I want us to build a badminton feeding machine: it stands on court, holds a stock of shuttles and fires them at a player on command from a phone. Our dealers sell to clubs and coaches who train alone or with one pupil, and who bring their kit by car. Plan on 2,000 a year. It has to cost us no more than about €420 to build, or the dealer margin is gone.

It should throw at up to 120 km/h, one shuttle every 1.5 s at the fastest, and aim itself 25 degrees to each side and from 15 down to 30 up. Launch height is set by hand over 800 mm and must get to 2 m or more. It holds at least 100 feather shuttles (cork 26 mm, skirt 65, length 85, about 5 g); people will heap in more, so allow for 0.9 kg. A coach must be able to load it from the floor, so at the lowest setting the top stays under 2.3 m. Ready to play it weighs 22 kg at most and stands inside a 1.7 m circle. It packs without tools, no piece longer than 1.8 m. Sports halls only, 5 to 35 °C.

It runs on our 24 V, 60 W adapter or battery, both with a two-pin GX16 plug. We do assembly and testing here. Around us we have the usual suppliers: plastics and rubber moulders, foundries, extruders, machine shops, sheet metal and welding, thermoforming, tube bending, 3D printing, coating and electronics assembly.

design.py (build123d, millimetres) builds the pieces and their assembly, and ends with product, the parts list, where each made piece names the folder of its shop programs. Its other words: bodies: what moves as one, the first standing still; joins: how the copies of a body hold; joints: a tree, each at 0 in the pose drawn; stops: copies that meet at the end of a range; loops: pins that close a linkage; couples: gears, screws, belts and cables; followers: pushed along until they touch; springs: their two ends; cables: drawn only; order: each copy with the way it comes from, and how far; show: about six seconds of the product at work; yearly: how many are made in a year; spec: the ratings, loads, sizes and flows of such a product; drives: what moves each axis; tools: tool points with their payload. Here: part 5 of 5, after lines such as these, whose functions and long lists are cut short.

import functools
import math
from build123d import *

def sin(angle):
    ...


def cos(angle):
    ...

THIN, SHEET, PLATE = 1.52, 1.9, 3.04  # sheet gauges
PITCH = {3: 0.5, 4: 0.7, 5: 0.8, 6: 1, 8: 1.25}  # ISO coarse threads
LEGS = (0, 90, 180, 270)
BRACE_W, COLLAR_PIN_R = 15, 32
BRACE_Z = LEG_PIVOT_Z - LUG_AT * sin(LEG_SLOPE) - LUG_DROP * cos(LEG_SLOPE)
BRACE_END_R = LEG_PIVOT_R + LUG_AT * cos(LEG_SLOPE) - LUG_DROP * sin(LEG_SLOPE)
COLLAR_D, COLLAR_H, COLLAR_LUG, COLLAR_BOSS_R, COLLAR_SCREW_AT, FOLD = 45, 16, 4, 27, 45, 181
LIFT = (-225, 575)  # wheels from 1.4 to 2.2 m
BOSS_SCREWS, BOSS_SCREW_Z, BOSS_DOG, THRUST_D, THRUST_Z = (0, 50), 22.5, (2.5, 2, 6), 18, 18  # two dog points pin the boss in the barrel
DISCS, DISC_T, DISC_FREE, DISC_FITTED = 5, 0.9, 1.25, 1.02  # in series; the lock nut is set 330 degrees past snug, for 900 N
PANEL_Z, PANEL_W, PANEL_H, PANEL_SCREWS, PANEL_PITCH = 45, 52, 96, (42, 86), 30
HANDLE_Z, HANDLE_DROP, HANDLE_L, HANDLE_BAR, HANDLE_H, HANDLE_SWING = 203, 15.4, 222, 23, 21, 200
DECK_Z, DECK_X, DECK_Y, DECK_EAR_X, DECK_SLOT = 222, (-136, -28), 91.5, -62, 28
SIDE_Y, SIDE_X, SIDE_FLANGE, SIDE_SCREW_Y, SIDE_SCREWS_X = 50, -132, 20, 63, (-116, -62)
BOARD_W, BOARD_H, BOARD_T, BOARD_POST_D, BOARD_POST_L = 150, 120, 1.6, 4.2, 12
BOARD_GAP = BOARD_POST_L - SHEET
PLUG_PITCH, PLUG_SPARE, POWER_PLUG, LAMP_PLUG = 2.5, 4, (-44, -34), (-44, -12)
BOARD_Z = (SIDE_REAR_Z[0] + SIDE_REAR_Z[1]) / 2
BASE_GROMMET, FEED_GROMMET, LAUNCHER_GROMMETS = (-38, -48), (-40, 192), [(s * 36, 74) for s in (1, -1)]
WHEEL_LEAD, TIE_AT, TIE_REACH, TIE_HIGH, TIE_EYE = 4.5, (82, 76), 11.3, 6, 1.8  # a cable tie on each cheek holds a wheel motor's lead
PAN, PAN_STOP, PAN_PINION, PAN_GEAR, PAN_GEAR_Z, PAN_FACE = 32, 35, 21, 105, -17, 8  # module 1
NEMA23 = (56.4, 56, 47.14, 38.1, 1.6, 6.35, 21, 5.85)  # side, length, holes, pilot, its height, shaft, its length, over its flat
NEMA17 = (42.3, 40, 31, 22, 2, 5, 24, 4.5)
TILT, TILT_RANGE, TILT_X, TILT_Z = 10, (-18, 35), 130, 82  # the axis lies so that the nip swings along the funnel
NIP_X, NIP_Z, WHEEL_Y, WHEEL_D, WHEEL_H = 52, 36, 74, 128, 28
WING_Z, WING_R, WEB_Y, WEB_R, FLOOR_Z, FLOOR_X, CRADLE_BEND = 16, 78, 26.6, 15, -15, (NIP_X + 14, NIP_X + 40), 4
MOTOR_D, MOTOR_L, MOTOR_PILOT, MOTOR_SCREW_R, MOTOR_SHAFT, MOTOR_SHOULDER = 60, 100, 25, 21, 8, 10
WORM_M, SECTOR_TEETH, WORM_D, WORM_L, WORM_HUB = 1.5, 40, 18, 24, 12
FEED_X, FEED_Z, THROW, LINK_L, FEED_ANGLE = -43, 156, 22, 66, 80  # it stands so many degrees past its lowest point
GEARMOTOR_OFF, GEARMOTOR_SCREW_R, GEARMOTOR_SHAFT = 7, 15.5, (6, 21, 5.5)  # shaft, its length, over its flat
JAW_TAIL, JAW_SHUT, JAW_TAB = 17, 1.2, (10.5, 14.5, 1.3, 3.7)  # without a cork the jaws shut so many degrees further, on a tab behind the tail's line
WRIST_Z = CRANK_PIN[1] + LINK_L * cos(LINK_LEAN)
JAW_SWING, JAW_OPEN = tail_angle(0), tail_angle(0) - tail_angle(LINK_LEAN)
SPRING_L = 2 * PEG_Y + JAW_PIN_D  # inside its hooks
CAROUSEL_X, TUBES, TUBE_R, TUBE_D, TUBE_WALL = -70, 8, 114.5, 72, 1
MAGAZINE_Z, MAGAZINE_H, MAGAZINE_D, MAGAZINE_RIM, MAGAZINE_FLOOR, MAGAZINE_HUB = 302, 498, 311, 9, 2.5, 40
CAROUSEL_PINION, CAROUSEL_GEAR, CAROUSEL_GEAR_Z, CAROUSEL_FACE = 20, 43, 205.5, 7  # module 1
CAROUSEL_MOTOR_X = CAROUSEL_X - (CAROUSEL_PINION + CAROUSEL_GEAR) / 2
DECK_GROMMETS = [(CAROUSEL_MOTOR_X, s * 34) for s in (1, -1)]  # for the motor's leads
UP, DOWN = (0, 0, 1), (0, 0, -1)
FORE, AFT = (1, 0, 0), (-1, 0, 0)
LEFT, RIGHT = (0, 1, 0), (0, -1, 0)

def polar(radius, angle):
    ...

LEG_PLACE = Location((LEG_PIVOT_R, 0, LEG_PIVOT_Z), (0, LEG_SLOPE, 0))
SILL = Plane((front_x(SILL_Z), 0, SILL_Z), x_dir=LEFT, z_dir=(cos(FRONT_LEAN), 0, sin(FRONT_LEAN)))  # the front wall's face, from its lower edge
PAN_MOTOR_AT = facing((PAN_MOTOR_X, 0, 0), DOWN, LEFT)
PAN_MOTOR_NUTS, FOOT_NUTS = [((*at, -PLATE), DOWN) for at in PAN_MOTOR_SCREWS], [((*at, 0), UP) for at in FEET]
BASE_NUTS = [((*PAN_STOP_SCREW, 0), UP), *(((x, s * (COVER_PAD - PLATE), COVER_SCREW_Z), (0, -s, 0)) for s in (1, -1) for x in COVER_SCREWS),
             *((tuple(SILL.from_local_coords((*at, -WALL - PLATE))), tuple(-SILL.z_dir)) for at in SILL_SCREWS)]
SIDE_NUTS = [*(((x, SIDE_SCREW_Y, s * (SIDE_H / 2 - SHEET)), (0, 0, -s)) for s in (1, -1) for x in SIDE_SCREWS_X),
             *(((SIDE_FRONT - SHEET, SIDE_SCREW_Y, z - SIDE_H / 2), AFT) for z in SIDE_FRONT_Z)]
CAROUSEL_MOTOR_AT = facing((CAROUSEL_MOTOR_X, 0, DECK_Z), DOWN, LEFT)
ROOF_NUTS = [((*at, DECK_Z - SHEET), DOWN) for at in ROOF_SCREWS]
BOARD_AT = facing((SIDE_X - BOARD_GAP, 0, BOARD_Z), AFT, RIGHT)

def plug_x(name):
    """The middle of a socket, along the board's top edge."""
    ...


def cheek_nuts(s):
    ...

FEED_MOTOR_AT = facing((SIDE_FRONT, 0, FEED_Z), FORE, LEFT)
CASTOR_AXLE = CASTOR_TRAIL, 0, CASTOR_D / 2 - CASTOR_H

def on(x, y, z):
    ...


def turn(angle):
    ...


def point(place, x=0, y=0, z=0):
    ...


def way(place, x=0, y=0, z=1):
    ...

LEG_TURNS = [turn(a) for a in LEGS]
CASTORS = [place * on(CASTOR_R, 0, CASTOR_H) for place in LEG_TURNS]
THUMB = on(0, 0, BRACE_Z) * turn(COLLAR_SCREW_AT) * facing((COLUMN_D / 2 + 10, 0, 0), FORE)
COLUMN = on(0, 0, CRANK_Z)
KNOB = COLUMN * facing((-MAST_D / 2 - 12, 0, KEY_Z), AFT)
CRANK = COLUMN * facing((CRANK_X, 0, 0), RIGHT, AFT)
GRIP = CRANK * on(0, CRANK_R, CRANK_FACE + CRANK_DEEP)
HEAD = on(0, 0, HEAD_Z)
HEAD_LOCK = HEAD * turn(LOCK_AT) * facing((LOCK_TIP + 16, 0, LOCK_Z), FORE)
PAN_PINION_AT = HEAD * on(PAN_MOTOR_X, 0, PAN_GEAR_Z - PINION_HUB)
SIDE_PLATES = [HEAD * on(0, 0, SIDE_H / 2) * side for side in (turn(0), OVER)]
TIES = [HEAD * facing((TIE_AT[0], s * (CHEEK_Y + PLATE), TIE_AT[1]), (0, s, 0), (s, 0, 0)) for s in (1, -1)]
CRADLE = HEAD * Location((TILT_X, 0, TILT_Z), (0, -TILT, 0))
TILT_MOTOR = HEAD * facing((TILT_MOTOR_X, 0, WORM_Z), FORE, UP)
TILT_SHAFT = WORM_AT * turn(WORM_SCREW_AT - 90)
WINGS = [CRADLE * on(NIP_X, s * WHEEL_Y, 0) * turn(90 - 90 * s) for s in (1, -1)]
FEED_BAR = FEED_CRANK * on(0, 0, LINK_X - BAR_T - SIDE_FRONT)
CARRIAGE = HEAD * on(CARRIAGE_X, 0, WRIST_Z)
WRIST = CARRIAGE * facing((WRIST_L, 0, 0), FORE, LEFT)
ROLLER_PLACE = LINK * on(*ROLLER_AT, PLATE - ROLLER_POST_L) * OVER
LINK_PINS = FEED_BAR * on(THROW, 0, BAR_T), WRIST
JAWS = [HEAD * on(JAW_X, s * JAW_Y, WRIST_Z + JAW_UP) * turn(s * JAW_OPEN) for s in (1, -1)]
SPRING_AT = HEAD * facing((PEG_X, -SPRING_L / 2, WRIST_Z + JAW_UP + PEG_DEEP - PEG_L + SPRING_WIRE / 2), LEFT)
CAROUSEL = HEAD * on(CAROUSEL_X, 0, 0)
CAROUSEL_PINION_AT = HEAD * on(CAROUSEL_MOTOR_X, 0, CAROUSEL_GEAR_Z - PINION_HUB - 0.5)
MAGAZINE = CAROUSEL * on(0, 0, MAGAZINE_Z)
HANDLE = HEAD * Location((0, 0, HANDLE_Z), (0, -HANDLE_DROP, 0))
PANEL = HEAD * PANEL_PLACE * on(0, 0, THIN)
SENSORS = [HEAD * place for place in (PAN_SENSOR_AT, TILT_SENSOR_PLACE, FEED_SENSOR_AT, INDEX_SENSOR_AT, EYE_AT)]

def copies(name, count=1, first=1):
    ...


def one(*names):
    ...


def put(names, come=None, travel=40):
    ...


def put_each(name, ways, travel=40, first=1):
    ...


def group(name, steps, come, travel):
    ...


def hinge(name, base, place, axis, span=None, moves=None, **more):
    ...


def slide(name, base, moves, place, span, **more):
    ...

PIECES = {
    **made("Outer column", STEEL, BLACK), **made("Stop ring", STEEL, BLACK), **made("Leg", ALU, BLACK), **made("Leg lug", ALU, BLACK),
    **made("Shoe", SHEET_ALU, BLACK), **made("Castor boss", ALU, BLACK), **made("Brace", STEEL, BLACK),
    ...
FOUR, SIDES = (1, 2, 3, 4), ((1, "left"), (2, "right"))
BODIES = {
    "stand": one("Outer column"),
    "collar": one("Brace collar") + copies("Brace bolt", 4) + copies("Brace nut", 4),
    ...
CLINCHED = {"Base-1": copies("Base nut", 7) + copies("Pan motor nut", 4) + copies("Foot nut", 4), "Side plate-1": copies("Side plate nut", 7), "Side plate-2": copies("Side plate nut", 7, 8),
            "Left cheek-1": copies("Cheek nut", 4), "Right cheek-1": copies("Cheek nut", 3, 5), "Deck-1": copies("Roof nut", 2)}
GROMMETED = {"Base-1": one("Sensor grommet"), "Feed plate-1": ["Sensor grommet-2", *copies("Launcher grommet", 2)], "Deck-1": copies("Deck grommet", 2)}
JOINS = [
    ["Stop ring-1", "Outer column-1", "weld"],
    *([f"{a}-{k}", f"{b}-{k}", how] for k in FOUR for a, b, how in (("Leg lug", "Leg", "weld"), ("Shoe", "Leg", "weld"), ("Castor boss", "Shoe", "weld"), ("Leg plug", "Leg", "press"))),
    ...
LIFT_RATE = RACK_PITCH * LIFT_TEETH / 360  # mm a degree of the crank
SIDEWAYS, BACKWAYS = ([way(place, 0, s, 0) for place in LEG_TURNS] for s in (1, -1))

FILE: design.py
JOINTS = [
    # To fold the legs, one undoes the head's thumb screw, stands the head on its feet and lifts the stand alone
    slide("fold", "stand", "collar", on(0, 0, BRACE_Z), (0, FOLD), lifted=True, after={"collar screw": 360}, holds_by=one("Collar screw", "Outer column")),
    dict(hinge("collar screw", "collar", THUMB, way(THUMB), (0, 360)), type="screw", pitch=PITCH[5]),  # a turn frees it; nothing stops it there
    *(hinge(f"leg {k}", "stand", place * LEG_PLACE, SIDEWAYS[k - 1], (0, 55), lifted=True) for k, place in zip(FOUR, LEG_TURNS)),
    *(hinge(f"brace {k}", "collar", place * on(COLLAR_PIN_R, 0, BRACE_Z), SIDEWAYS[k - 1], (0, 90), lifted=True) for k, place in zip(FOUR, LEG_TURNS)),
    *(hinge(f"castor {k}", f"leg {k}", place, UP) for k, place in zip(FOUR, CASTORS)),
    *(hinge(f"castor wheel {k}", f"castor {k}", place * on(*CASTOR_AXLE), SIDEWAYS[k - 1]) for k, place in zip(FOUR, CASTORS)),
    dict(hinge("lock knob", "stand", KNOB, AFT, (0, 360)), type="screw", pitch=PITCH[6]),  # a turn frees it; nothing stops it there
    hinge("crank", "stand", CRANK, LEFT, [z / LIFT_RATE for z in LIFT], after={"lock knob": 360}, holds_by=one("Friction washer", "Crank boss")),
    hinge("grip", "crank", GRIP, LEFT),
    slide("lift", "stand", "column", COLUMN, LIFT),
    hinge("pan", "column", HEAD, UP, (-PAN, PAN), moves="head"),
    hinge("pan rotor", "head", PAN_PINION_AT, UP),
    hinge("tilt", "head", CRADLE, RIGHT, [angle - TILT for angle in TILT_RANGE], moves="launcher"),
    hinge("worm", "head", TILT_MOTOR, FORE),
    *(hinge(f"{side} wheel", "launcher", WINGS[k - 1] * on(0, 0, NIP_Z), way(CRADLE, z=3 - 2 * k)) for k, side in SIDES),
    hinge("feed", "head", FEED_BAR, FORE, moves="feed crank"),
    hinge("link", "feed crank", LINK_PINS[0], FORE),
    hinge("roller", "link", ROLLER_PLACE, FORE),
    slide("carriage", "head", "carriage", CARRIAGE, [FEED_Z + LINK_L + s * THROW - WRIST_Z for s in (-1, 1)]),
    hinge("left jaw", "carriage", JAWS[0], UP, (-JAW_OPEN - JAW_SHUT, 4)),
    hinge("right jaw", "carriage", JAWS[1], UP, (-4, JAW_OPEN + JAW_SHUT)),
    hinge("carousel", "head", CAROUSEL * on(0, 0, DECK_Z), UP),
    hinge("carousel rotor", "head", CAROUSEL_PINION_AT, UP),
    slide("magazine", "carousel", "magazine", MAGAZINE, (0, 260), comes_out=True, lifts_off=True),  # its pin guides it for 80 mm, then it is carried off by hand
    hinge("handle", "head", HANDLE, LEFT, (0, HANDLE_SWING), after={"magazine": 260}, holds_by="hand"),
    hinge("rocker", "head", PANEL * on(0, 0, 1.1), way(PANEL, 0, -1, 0), (0, 16))]

NORMAL, INWARD = way(CRADLE), way(PANEL, z=-1)
LEG_STEPS = [step for k, place in zip(FOUR, LEG_TURNS) for step in (
    *group(f"leg {k}", [put(f"Leg-{k}"), put(f"Leg lug-{k}", way(place * LEG_PLACE, z=-1)), put(f"Shoe-{k}", DOWN), put(f"Castor boss-{k}", DOWN),
                        put(f"Leg plug-{k}", way(place * LEG_PLACE, 1, 0, 0))], way(place * LEG_PLACE, 1, 0, 0), 70),
    put(f"Leg pivot-{k}", SIDEWAYS[k - 1], 60), put(f"Leg washer-{k}", BACKWAYS[k - 1], 15), put(f"Leg nut-{k}", BACKWAYS[k - 1], 15), put(f"Brace-{k}", BACKWAYS[k - 1], 10),
    put([f"Brace bolt-{k}", f"Brace bolt-{k + 4}"], SIDEWAYS[k - 1], 17), put([f"Brace nut-{k}", f"Brace nut-{k + 4}"], BACKWAYS[k - 1], 10),
    put([f"Castor stem-{k}", f"Castor fork-{k}", f"Castor wheel-{k}"], DOWN))]
STAND_STEPS = [
    put("Outer column-1"), put("Stop ring-1", DOWN), put("Brace collar-1", UP, 800), put("Leg hub-1", UP, 550),
    *put_each("Hub screw", [polar(1, a + 45) + (0,) for a in LEGS]), *LEG_STEPS, put("Collar screw-1", way(THUMB)),
    put("Guide sleeve-1", UP, 200), put("Crank box-1", UP, 120), put("Box screw-1", LEFT),
    *group("column", [put("Inner column-1"), put("Rack-1", FORE), put(copies("Rack screw", 4), FORE), put(copies("Lift stop", 2), LEFT)], UP, 800),
    put("Key screw-1", LEFT), put(one("Lock knob", "Lock knob stud"), AFT),
    {"put": ["Lift pinion-1"], "path": [[2.8, 0, 0], [0, -70, 0]]}, put("Lift bush-1", LEFT),
    *group("crank boss", [put("Crank boss-1"), put("Boss bush-1", LEFT)], RIGHT, 65), *put_each("Boss screw", [(cos(a), 0, -sin(a)) for a in BOSS_SCREWS]),
    *group("crank", [put("Crank-1"), put("Friction washer-1", LEFT)], RIGHT, 40),
    *(put(copy, RIGHT) for copy in ["Crank washer-1", *copies("Brake spring", DISCS), *one("Crank nut", "Grip")]), put("Grip screw-1", RIGHT, 110),
    *group("adapter", [put("Column adapter-1"), put("Adapter key-1", UP)], UP, 80), put(copies("Spigot screw", 2), LEFT),
    put("Button strap-1", FORE), put(one("Button box", "Stop button"), AFT), put(copies("Button screw", 2), FORE)]


def bearing(name, k, come):
    return put([f"{name} inner-{k}", f"{name} outer-{k}"], come)


def sensor(copy, k):
    return [put(names, way(SENSORS[k - 1]), 15) for names in (copy, copies("Sensor washer", 2, 2 * k - 1), copies("Sensor screw", 2, 2 * k - 1))]


def clinch(sheet, seats, place=HEAD):
    return [put(sheet), *(put(nut, way(place, *out), 5) for nut, (_, out) in zip(CLINCHED[sheet], seats))]


CAROUSEL_STEPS = [
    *clinch("Deck-1", ROOF_NUTS), put(copies("Deck grommet", 2), UP, 10), *put_each("Handle nut", (LEFT, RIGHT)),
    *group("spindle", [put("Spindle block-1"), bearing("Spindle bearing", 1, DOWN), put("Bearing spacer-1", UP, 70), bearing("Spindle bearing", 2, UP), put("Spindle-1", UP, 120)], UP, 50),
    put(copies("Spindle block screw", 4), DOWN), put(one("Carousel motor", "Carousel motor shaft"), UP), put(copies("Carousel motor screw", 3), DOWN),
    put("Carousel pinion-1", DOWN), put("Pinion screw-3", AFT), *(put(copy, DOWN) for copy in one("Carousel gear", "Index disc", "Spindle washer", "Spindle screw"))]
FEED_STEPS = [
    put("Feed plate-1"), put(GROMMETED["Feed plate-1"], FORE, 10),
    put(one("Feed motor", "Feed motor shaft"), AFT), put(copies("Feed motor washer", 3), FORE), put(copies("Feed motor screw", 3), FORE),
    *sensor("Home sensor-3", 3), *sensor("Home sensor-4", 4), put("Rail-1", FORE), put(copies("Rail screw", 4), FORE), put("Rail block-1", UP, 90), *sensor("Shuttle sensor-1", 5),
    *group("feed crank", [put("Feed crank-1"), put("Feed flag-1", FORE)], FORE, 30), put("Feed crank screw-1", way(FEED_BAR, 0, 1, 0)),
    *group("carriage", [put("Carriage-1"), put("Wrist post-1", AFT), put(copies("Jaw pivot", 2), UP)], FORE, 20), put(copies("Carriage screw", 4), FORE),
    *(step for k, side in SIDES for step in group(f"{side} jaw", [
        put(f"{side.capitalize()} jaw-1"), *[put("Jaw pin-1", DOWN)] * (k == 1), put(f"Spring post-{k}", DOWN), put(copies("Jaw pad", 2, 2 * k - 1), UP), put(copies("Pad pin", 2, 2 * k - 1), UP)], DOWN, 28)),
    put("Jaw strap-1", DOWN, 10), put(copies("Jaw screw", 2), DOWN, 20), put(copies("Link shim", 2), FORE, 3),
    {"group": "link", "steps": [put("Link-1"), put(copies("Link bush", 2) + ["Roller post-1"], FORE), bearing("Roller", 1, AFT), put("Roller shim-1", AFT), put("Roller screw-1", AFT)]},
    put("@link", LEFT, 50), put(copies("Link pin", 2), FORE), put("Jaw spring-1", FORE)]

LAUNCHER_STEPS = [
    put("Tilt block-1"), put("Tilt dowel-1", LEFT), put("Tilt dowel-3", RIGHT), put(one("Tilt motor", "Tilt motor shaft"), AFT), put(copies("Tilt motor screw", 4), FORE), put("Worm-1", FORE),
    *group("worm block", [put("Worm block-1"), put("Tilt dowel-2", LEFT), put("Tilt dowel-4", RIGHT), bearing("Worm bearing", 1, FORE), put("Keeper washer-1", FORE), put("Keeper screw-1", FORE)], FORE, 20),
    put("Worm washer-1", FORE), put("Worm screw-1", FORE),
    *group("left cheek", [*clinch("Left cheek-1", cheek_nuts(1)), put("Tilt bush-1", LEFT), *sensor("Home sensor-2", 2)], LEFT, 40),
    *group("right cheek", [*clinch("Right cheek-1", cheek_nuts(-1)), put("Tilt bush-2", RIGHT)], RIGHT, 40),
    put(copies("Tilt block screw", 4), LEFT), put(copies("Tilt block screw", 4, 5), RIGHT), put("Pinion screw-2", way(TILT_SHAFT, 0, 1, 0)),  # last, once the worm has lined up its two blocks
    {"group": "sector", "steps": [put("Sector-1"), put("Tilt flag-1", RIGHT)]}, {"put": ["@sector"], "path": [[0, 0, 12], [60, 0, 0]]},
    *put_each("Cable tie", (LEFT, RIGHT)), *put_each("Cable tie screw", (LEFT, RIGHT)),
    put("Cradle-1", way(CRADLE, 1, 0, 0), 60), put("Tilt axle-1", LEFT, 70), put(copies("Axle screw", 2), LEFT), put("Axle washer-1", RIGHT), put("Axle end screw-1", RIGHT), put("Tilt stop-1", LEFT),
    put("Sector pin-1", way(CRADLE, 1, 0, 0)), put("Cross bar-1", way(CRADLE, z=-1)), put(copies("Cross bar screw", 2), NORMAL), put(copies("Cross bar nut", 2), way(CRADLE, z=-1)),
    put("Funnel-1", UP), put(copies("Funnel screw", 2), DOWN, 20),
    *(step for k, _ in SIDES for step in (
        put([f"Wheel motor-{k}", f"Wheel motor shaft-{k}"], way(CRADLE, z=-1), 60), put(copies("Wheel motor screw", 4, 4 * k - 3), NORMAL),
        *group(f"wheel {k}", [put(f"Wheel hub-{k}"), {"put": [f"Tread-{k}"], "in_place": "poured"}], NORMAL, 50),  # pressed and cured on the blasted, primed hub, then balanced by drilling the web
        put(f"Wheel washer-{k}", NORMAL), put(f"Wheel end screw-{k}", NORMAL), put(f"Wheel screw-{k}", way(WINGS[k - 1], 0, 1, 0), 10), put(f"Guard-{k}", way(WINGS[k - 1], 0, 1, 0), 120),
        *(put(copies(name, 3, 3 * k - 2), come, 15) for name, come in (("Guard washer", NORMAL), ("Guard screw", NORMAL), ("Guard nut", way(CRADLE, z=-1))))))]
SHELL_STEPS = [
    put("Shell-1"),
    *group("panel", [put("Panel-1"), put(one("Switch", "Switch rocker"), way(PANEL)), put(one("Lamp", "Lamp lens"), way(PANEL)), put("Lamp nut-1", INWARD),
                     put("Socket-1", INWARD), put("Socket nut-1", way(PANEL))], way(PANEL), 40),
    put(copies("Panel screw", 2), way(PANEL)), put(copies("Panel nut", 2), INWARD, 10)]
HEAD_STEPS = [
    *clinch("Base-1", BASE_NUTS + PAN_MOTOR_NUTS + FOOT_NUTS), put("Sensor grommet-1", UP, 10),
    *group("pan block", [put("Pan block-1"), bearing("Pan bearing", 1, DOWN), put("Pan spacer-1", UP, 50), bearing("Pan bearing", 2, UP)], UP, 20),
    put(copies("Pan block screw", 4) + ["Pan stop-1"], DOWN), *sensor("Home sensor-1", 1),
    put(one("Pan motor", "Pan motor shaft"), UP), put(copies("Pan motor screw", 4), UP, 60), put("Pan pinion-1", DOWN), put("Pinion screw-1", AFT),
    *(step for (k, side), place in zip(SIDES, SIDE_PLATES) for step in group(f"{side} side", clinch(f"Side plate-{k}", SIDE_NUTS, place), UP, 40)),
    put(copies("Board post", 4), FORE, 15), put(copies("Side plate screw", 4), DOWN),
    *group("spigot", [put("Spigot-1"), put("Pan gear-1", UP, 90), put("Pan gear screw-1", FORE)], DOWN, 90), put("Pan circlip-1", UP, 20),
    *group("carousel", CAROUSEL_STEPS, UP, 60), put(copies("Deck screw", 4), UP),
    *group("feed", FEED_STEPS, FORE, 120), put(copies("Feed plate screw", 4), FORE),
    *group("launcher", LAUNCHER_STEPS, FORE, 80), put(copies("Cheek screw", 4), DOWN),
    put(copies("Gear cover post", 4), DOWN), put("Gear cover-1", DOWN, 60), put(copies("Gear cover screw", 4), DOWN),
    *(put(copies(name, 4), DOWN) for name in ("Foot post", "Foot", "Foot screw")),
    put("Board-1", AFT), put(copies("Board screw", 4), AFT),
    *group("shell", SHELL_STEPS, UP, 400), put(copies("Roof screw", 2), UP), put(copies("Panel screw", 2, 3), way(PANEL)), put(copies("Sill screw", 2), way(Location(SILL)), 20),
    put("Neck-1", UP, 120), put(copies("Neck screw", 2), UP), put("Turntable-1", UP, 100), put("Turntable pin-1", FORE),
    put("Left cover-1", LEFT), put("Right cover-1", RIGHT), put(copies("Cover screw", 2), LEFT), put(copies("Cover screw", 2, 3), RIGHT),
    put("Handle-1", way(HANDLE, -1, 0, 0), 240), *put_each("Handle pivot", (LEFT, RIGHT))]
MAGAZINE_STEPS = [
    put("Magazine plate-1"), put(copies("Tie rod", TUBES), UP), put(copies("Tie rod screw", TUBES), DOWN), put("Core tube-1", UP),
    put(copies("Outlet collar", TUBES), UP), put(copies("Magazine tube", TUBES), UP), put(copies("Tube back", TUBES), UP, 500), put("Magazine plate-2", UP), put(copies("Tie rod screw", TUBES, TUBES + 1), UP)]


def cable(d, finish, *stops):
    """Each stop is a point and a direction in the head, or a body with them in the product's frame."""
    points = [list(stop) if isinstance(stop[0], str) else ["head", point(HEAD, *stop[0]), list(stop[1])] for stop in stops]
    return {"d": d, "finish": finish, "through": points}


def plug(name, pin=0):
    return (SIDE_X - BOARD_GAP - BOARD_T - 3, pin * PLUG_PITCH - plug_x(name), BOARD_Z + BOARD_H / 2 - 4), UP


def through(k, dy, dz):
    """A place in the left (0) or right (1) grommet on the way to the launcher."""
    y, z = LAUNCHER_GROMMETS[k]
    return (FEED_X - PLATE / 2, y + dy, z + dz), FORE


def at(body, place, where, direction):
    return body, point(place, *where), way(place, *direction)


BOARD, GREY = HEAD * BOARD_AT, "grey rubber"
POLES = ((1, "red plastic"), (-1, "black plastic"))

# Rails: 24 V from the outside adapter or battery through the column's stop button, the socket (7 A), the 2-pole switch, plug J1 and a slow 6.3 A fuse.
#   U1 measures the inlet and holds the wheels back, so that the total stays at 2.5 A (60 W) and the supply doesn't sag; with every drive at its limit it would be 6.3 A. No mains comes in, so there is no earth.
#   Pan, tilt, feed and carousel hang on this rail, which dies with the switch; D1 guards it against changed poles. Diode D2 feeds the wheels' rail from it.
#   Regulator U2 gives 3.3 V, 1 A from the wheels' rail, so that U1 outlives the switch and brakes the wheels to a stand, in under 5 s; the lamp is lit till then.
#   Above 31 V, U1 switches their 200 J through Q1 into two 18 ohm, 10 W resistors; D3 clamps what is left.
# Pan stepper, 2.5 A crest and half at rest: a DRV8434 at 1/16 step, plug "pan motor". Tilt stepper, 2.1 A crest and off at rest: a DRV8434, plug "tilt motor".
# Wheel motors, limited to 2.1 A: a DRV8871 bridge each, plugs "left wheel" and "right wheel", which also bring their Hall signals to U1.
# Feed gearmotor, limited to 1 A, and carousel gearmotor, to 0.5 A, run in turn: a bridge each, plugs "feed motor" and "carousel motor".
# Four home switches and the shuttle sensor, 15 mA each: inputs of U1, a 3-pole plug each. Lamp, 15 mA: plug J2.
# There is no holding brake and no fan. The board turns with the head, so no cable crosses the pan joint.
# Each lead has a keyed JST plug at the board, and is drawn into the socket's mouth
CABLES = [
    *(cable(2, colour, at("head", PANEL, (s * 3.8, -PANEL_PITCH, -THIN - 12), DOWN), at("head", PANEL, (7 + s * 4, s * 3 - 16, -38 - s * 3), LEFT),
            at("head", PANEL, (10, s * 5.5, -26), UP)) for s, colour in POLES),
    *(cable(2, colour, at("head", PANEL, (0, s * 5.5, -26), DOWN), at("head", PANEL, (-22, s * 4 - 4, -38), (-1, -0.2, 0)),
            at("head", BOARD, (POWER_PLUG[0] - s * 2, POWER_PLUG[1], BOARD_T + 10), DOWN)) for s, colour in POLES),
    *(cable(1.6, colour, at("head", PANEL, (s * 3, PANEL_PITCH, -26), DOWN), at("head", PANEL, (-22, PANEL_PITCH - 8 + s * 2, -40), (-1, -0.3, 0)),
            at("head", BOARD, (LAMP_PLUG[0] - s * 1.25, LAMP_PLUG[1], BOARD_T + 7), DOWN)) for s, colour in POLES),
    cable(4, "black rubber", plug("pan motor"), ((-132, 0, 146), FORE), ((-118, 0, 130), DOWN), ((-118, 0, 76), DOWN), at("head", HEAD * PAN_MOTOR_AT, (0, -NEMA23[0] / 2 - 3, 5.5 - NEMA23[1]), LEFT)),
    cable(4, "black rubber", plug("tilt motor"), ((-128, 33, 149), FORE), ((-106, 33, 120), DOWN), through(0, -3.5, 2), ((0, 20, 80), (1, -0.3, 0.1)), ((36, 0, 84), FORE),
          at("head", TILT_MOTOR * turn(90), (0, -NEMA17[0] / 2 - 3, 5.5 - NEMA17[1]), LEFT)),
    *(cable(WHEEL_LEAD, "black rubber", plug(f"{side} wheel"), ((-126, s * 40, 152), FORE), ((-100, s * 40, 120), DOWN), through(k - 1, 0, -3.5),
            at("head", TIES[k - 1], (0, TIE_REACH, TIE_HIGH), (s, 0, 0)), at("launcher", CRADLE, (-8, s * 36, -19), FORE), at("launcher", CRADLE, (NIP_X + 6, s * 28.5, -52), DOWN),
            at("launcher", WINGS[k - 1], (0, -MOTOR_D / 2 - 3, WING_Z + 8 - MOTOR_L), LEFT)) for (k, side), s in zip(SIDES, (1, -1))),
    *(cable(1.6, colour, plug("feed motor", s / 2), ((-134, s * 6 - 9, 150), FORE), at("head", HEAD * FEED_MOTOR_AT, (s * 11, -GEARMOTOR_OFF, -60.8), UP)) for s, colour in POLES),
    *(cable(1.6, colour, plug("carousel motor", s / 2), ((-122, s * 18 + 6, 172), (1, s, 2)), ((*DECK_GROMMETS[s < 0], DECK_Z - 1), UP), ((CAROUSEL_MOTOR_X - 5, s * 34, 268), UP),
            at("head", HEAD * CAROUSEL_MOTOR_AT, (s * 11.3, -GEARMOTOR_OFF, -61), (-s, 0, 0))) for s, colour in POLES),
    cable(2.4, GREY, plug("pan sensor"), ((-128, -45, 160), FORE), ((-112, -45, 130), DOWN), ((-62, -44, 40), (1, 0, -1.6)), ((*BASE_GROMMET, -PLATE / 2), (0.5, 0, -1)), ((-26, -47, -7), FORE),
          at("head", SENSORS[0], (-4.5, -3, 3.2), LEFT)),
    cable(2.4, GREY, plug("tilt sensor"), ((-128, 45, 160), FORE), ((-112, 45, 130), DOWN), through(0, 3, 3), ((36, 15, 75), FORE), ((94, 15, 74), FORE), at("head", SENSORS[1], (4.5, -3, 7), LEFT)),
    cable(2.4, GREY, plug("feed sensor"), ((-120, -32, 170), FORE), ((FEED_X - PLATE / 2, FEED_GROMMET[0], FEED_GROMMET[1] - 1.6), FORE), ((-32, -35, 182), (0.3, 0.7, -0.8)),
          at("head", SENSORS[2], (6.5, 0, 8.5), AFT)),
    cable(2.4, GREY, plug("index sensor"), ((-122, 22, 160), FORE), ((-72, 26, 172), (1, 0, 0.3)), at("head", SENSORS[3], (-4.5, 3, 7), RIGHT)),
    cable(2.4, GREY, plug("shuttle sensor"), ((-118, -26, 178), FORE), ((FEED_X - PLATE / 2, FEED_GROMMET[0], FEED_GROMMET[1] + 1.6), FORE), ((-33, -32, 204), (0, 0.6, 1)), ((-37, -24, 220), UP),
          ((-37, -22, 258), UP), at("head", SENSORS[4], (-5, -3, 6), (0.6, 1, 0)))]

product = {
    "name": "Badminton shuttlecock launcher",
    "yearly": 2000,
    "pieces": PIECES,
    "bodies": BODIES,
    "joins": JOINS,
    "joints": JOINTS,
    "stops": [
        {"joint": "fold", "at": 0, "between": one("Brace collar", "Stop ring")},
        {"joint": "lift", "at": LIFT[1], "between": one("Lift stop", "Key screw")},
        {"joint": "lift", "at": LIFT[0], "between": ["Lift stop-2", "Key screw-1"]},
        {"joint": "handle", "at": HANDLE_SWING, "between": one("Handle", "Guard")},
        {"joint": "handle", "at": 0, "between": one("Handle", "Shell")}],
    "loops": [
        *({"between": [f"brace {k}", f"leg {k}"], "at": point(place, BRACE_END_R, 0, BRACE_Z), "axis": SIDEWAYS[k - 1]} for k, place in zip(FOUR, LEG_TURNS)),
        {"between": ["link", "carriage"], "at": point(WRIST), "axis": list(FORE)}],
    "couples": [
        {"follows": "lift", "drive": "crank", "ratio": LIFT_RATE, "between": one("Rack", "Lift pinion")},
        {"follows": "pan rotor", "drive": "pan", "ratio": PAN_GEAR / PAN_PINION, "between": one("Pan pinion", "Pan gear")},
        {"follows": "worm", "drive": "tilt", "ratio": -SECTOR_TEETH, "between": one("Worm", "Sector")},
        {"follows": "right jaw", "drive": "left jaw", "ratio": -1, "between": one("Right jaw", "Left jaw")},
        {"follows": "carousel rotor", "drive": "carousel", "ratio": -CAROUSEL_GEAR / CAROUSEL_PINION, "between": one("Carousel pinion", "Carousel gear")}],
    "followers": [{"joint": "left jaw", "between": one("Jaw pin", "Roller outer"), "toward": -1}],
    "springs": [{"copy": "Jaw spring-1", "from": ["right jaw", point(SPRING_AT)], "to": ["left jaw", point(SPRING_AT, z=SPRING_L)]}],
    "drives": [
        {"joint": "pan", "by": one("Pan motor", "Pan motor shaft"), "rated": 2, "peak": 3.6, "speed": 60},
        {"joint": "tilt", "by": one("Tilt motor", "Tilt motor shaft"), "rated": 2.9, "peak": 5.8, "speed": 50},
        *({"joint": f"{side} wheel", "by": [f"Wheel motor-{k}", f"Wheel motor shaft-{k}"], "rated": 0.05, "peak": 0.075, "speed": 35400} for k, side in SIDES),
        {"joint": "feed", "by": one("Feed motor", "Feed motor shaft"), "rated": 0.5, "peak": 1.8, "speed": 300},
        {"joint": "carousel", "by": one("Carousel motor", "Carousel motor shaft"), "rated": 1.35, "peak": 2, "speed": 75}],
    "tools": [{"on": "Cradle-1", "at": point(CRADLE, NIP_X, 0, NIP_Z), "payload_kg": 0.0055}, {"on": "Magazine plate-1", "at": point(MAGAZINE, z=MAGAZINE_H / 2), "payload_kg": 0.9}],
    "cables": CABLES,
    "order": [*STAND_STEPS, *group("head", HEAD_STEPS, UP, 80), put("Head screw-1", way(HEAD_LOCK), 20),
              *group("magazine", MAGAZINE_STEPS, UP, 110), put(copies("Shuttles", TUBES), UP, 580)],
    "show": [
        {"move": {"lock knob": 360}, "seconds": 0.3},
        {"move": {"crank": 1080}, "seconds": 1.2},
        {"move": {"lock knob": 0, "pan": 28, "tilt": 22, "left wheel": 1440, "right wheel": 1440}, "seconds": 1},
        {"move": {"feed": 360, "left wheel": 4320, "right wheel": 4320}, "seconds": 1.2, "steady": True},
        {"move": {"pan": -28, "tilt": -20, "carousel": 45, "left wheel": 7200, "right wheel": 7200}, "seconds": 1.2},
        {"move": {"feed": 720, "left wheel": 10080, "right wheel": 10080}, "seconds": 1.2, "steady": True},
        {"move": {"pan": 0, "tilt": 0, "carousel": 90, "left wheel": 11520, "right wheel": 11520}, "seconds": 0.8}],
    "spec": {"grams": 19900, "size": [None, None, 2300], "volts": 24, "watts": 60, "work": [{"drive": "crank", "by": "hand", "out": "lift", "travel": LIFT[1] - LIFT[0], "newtons": 150}]}}
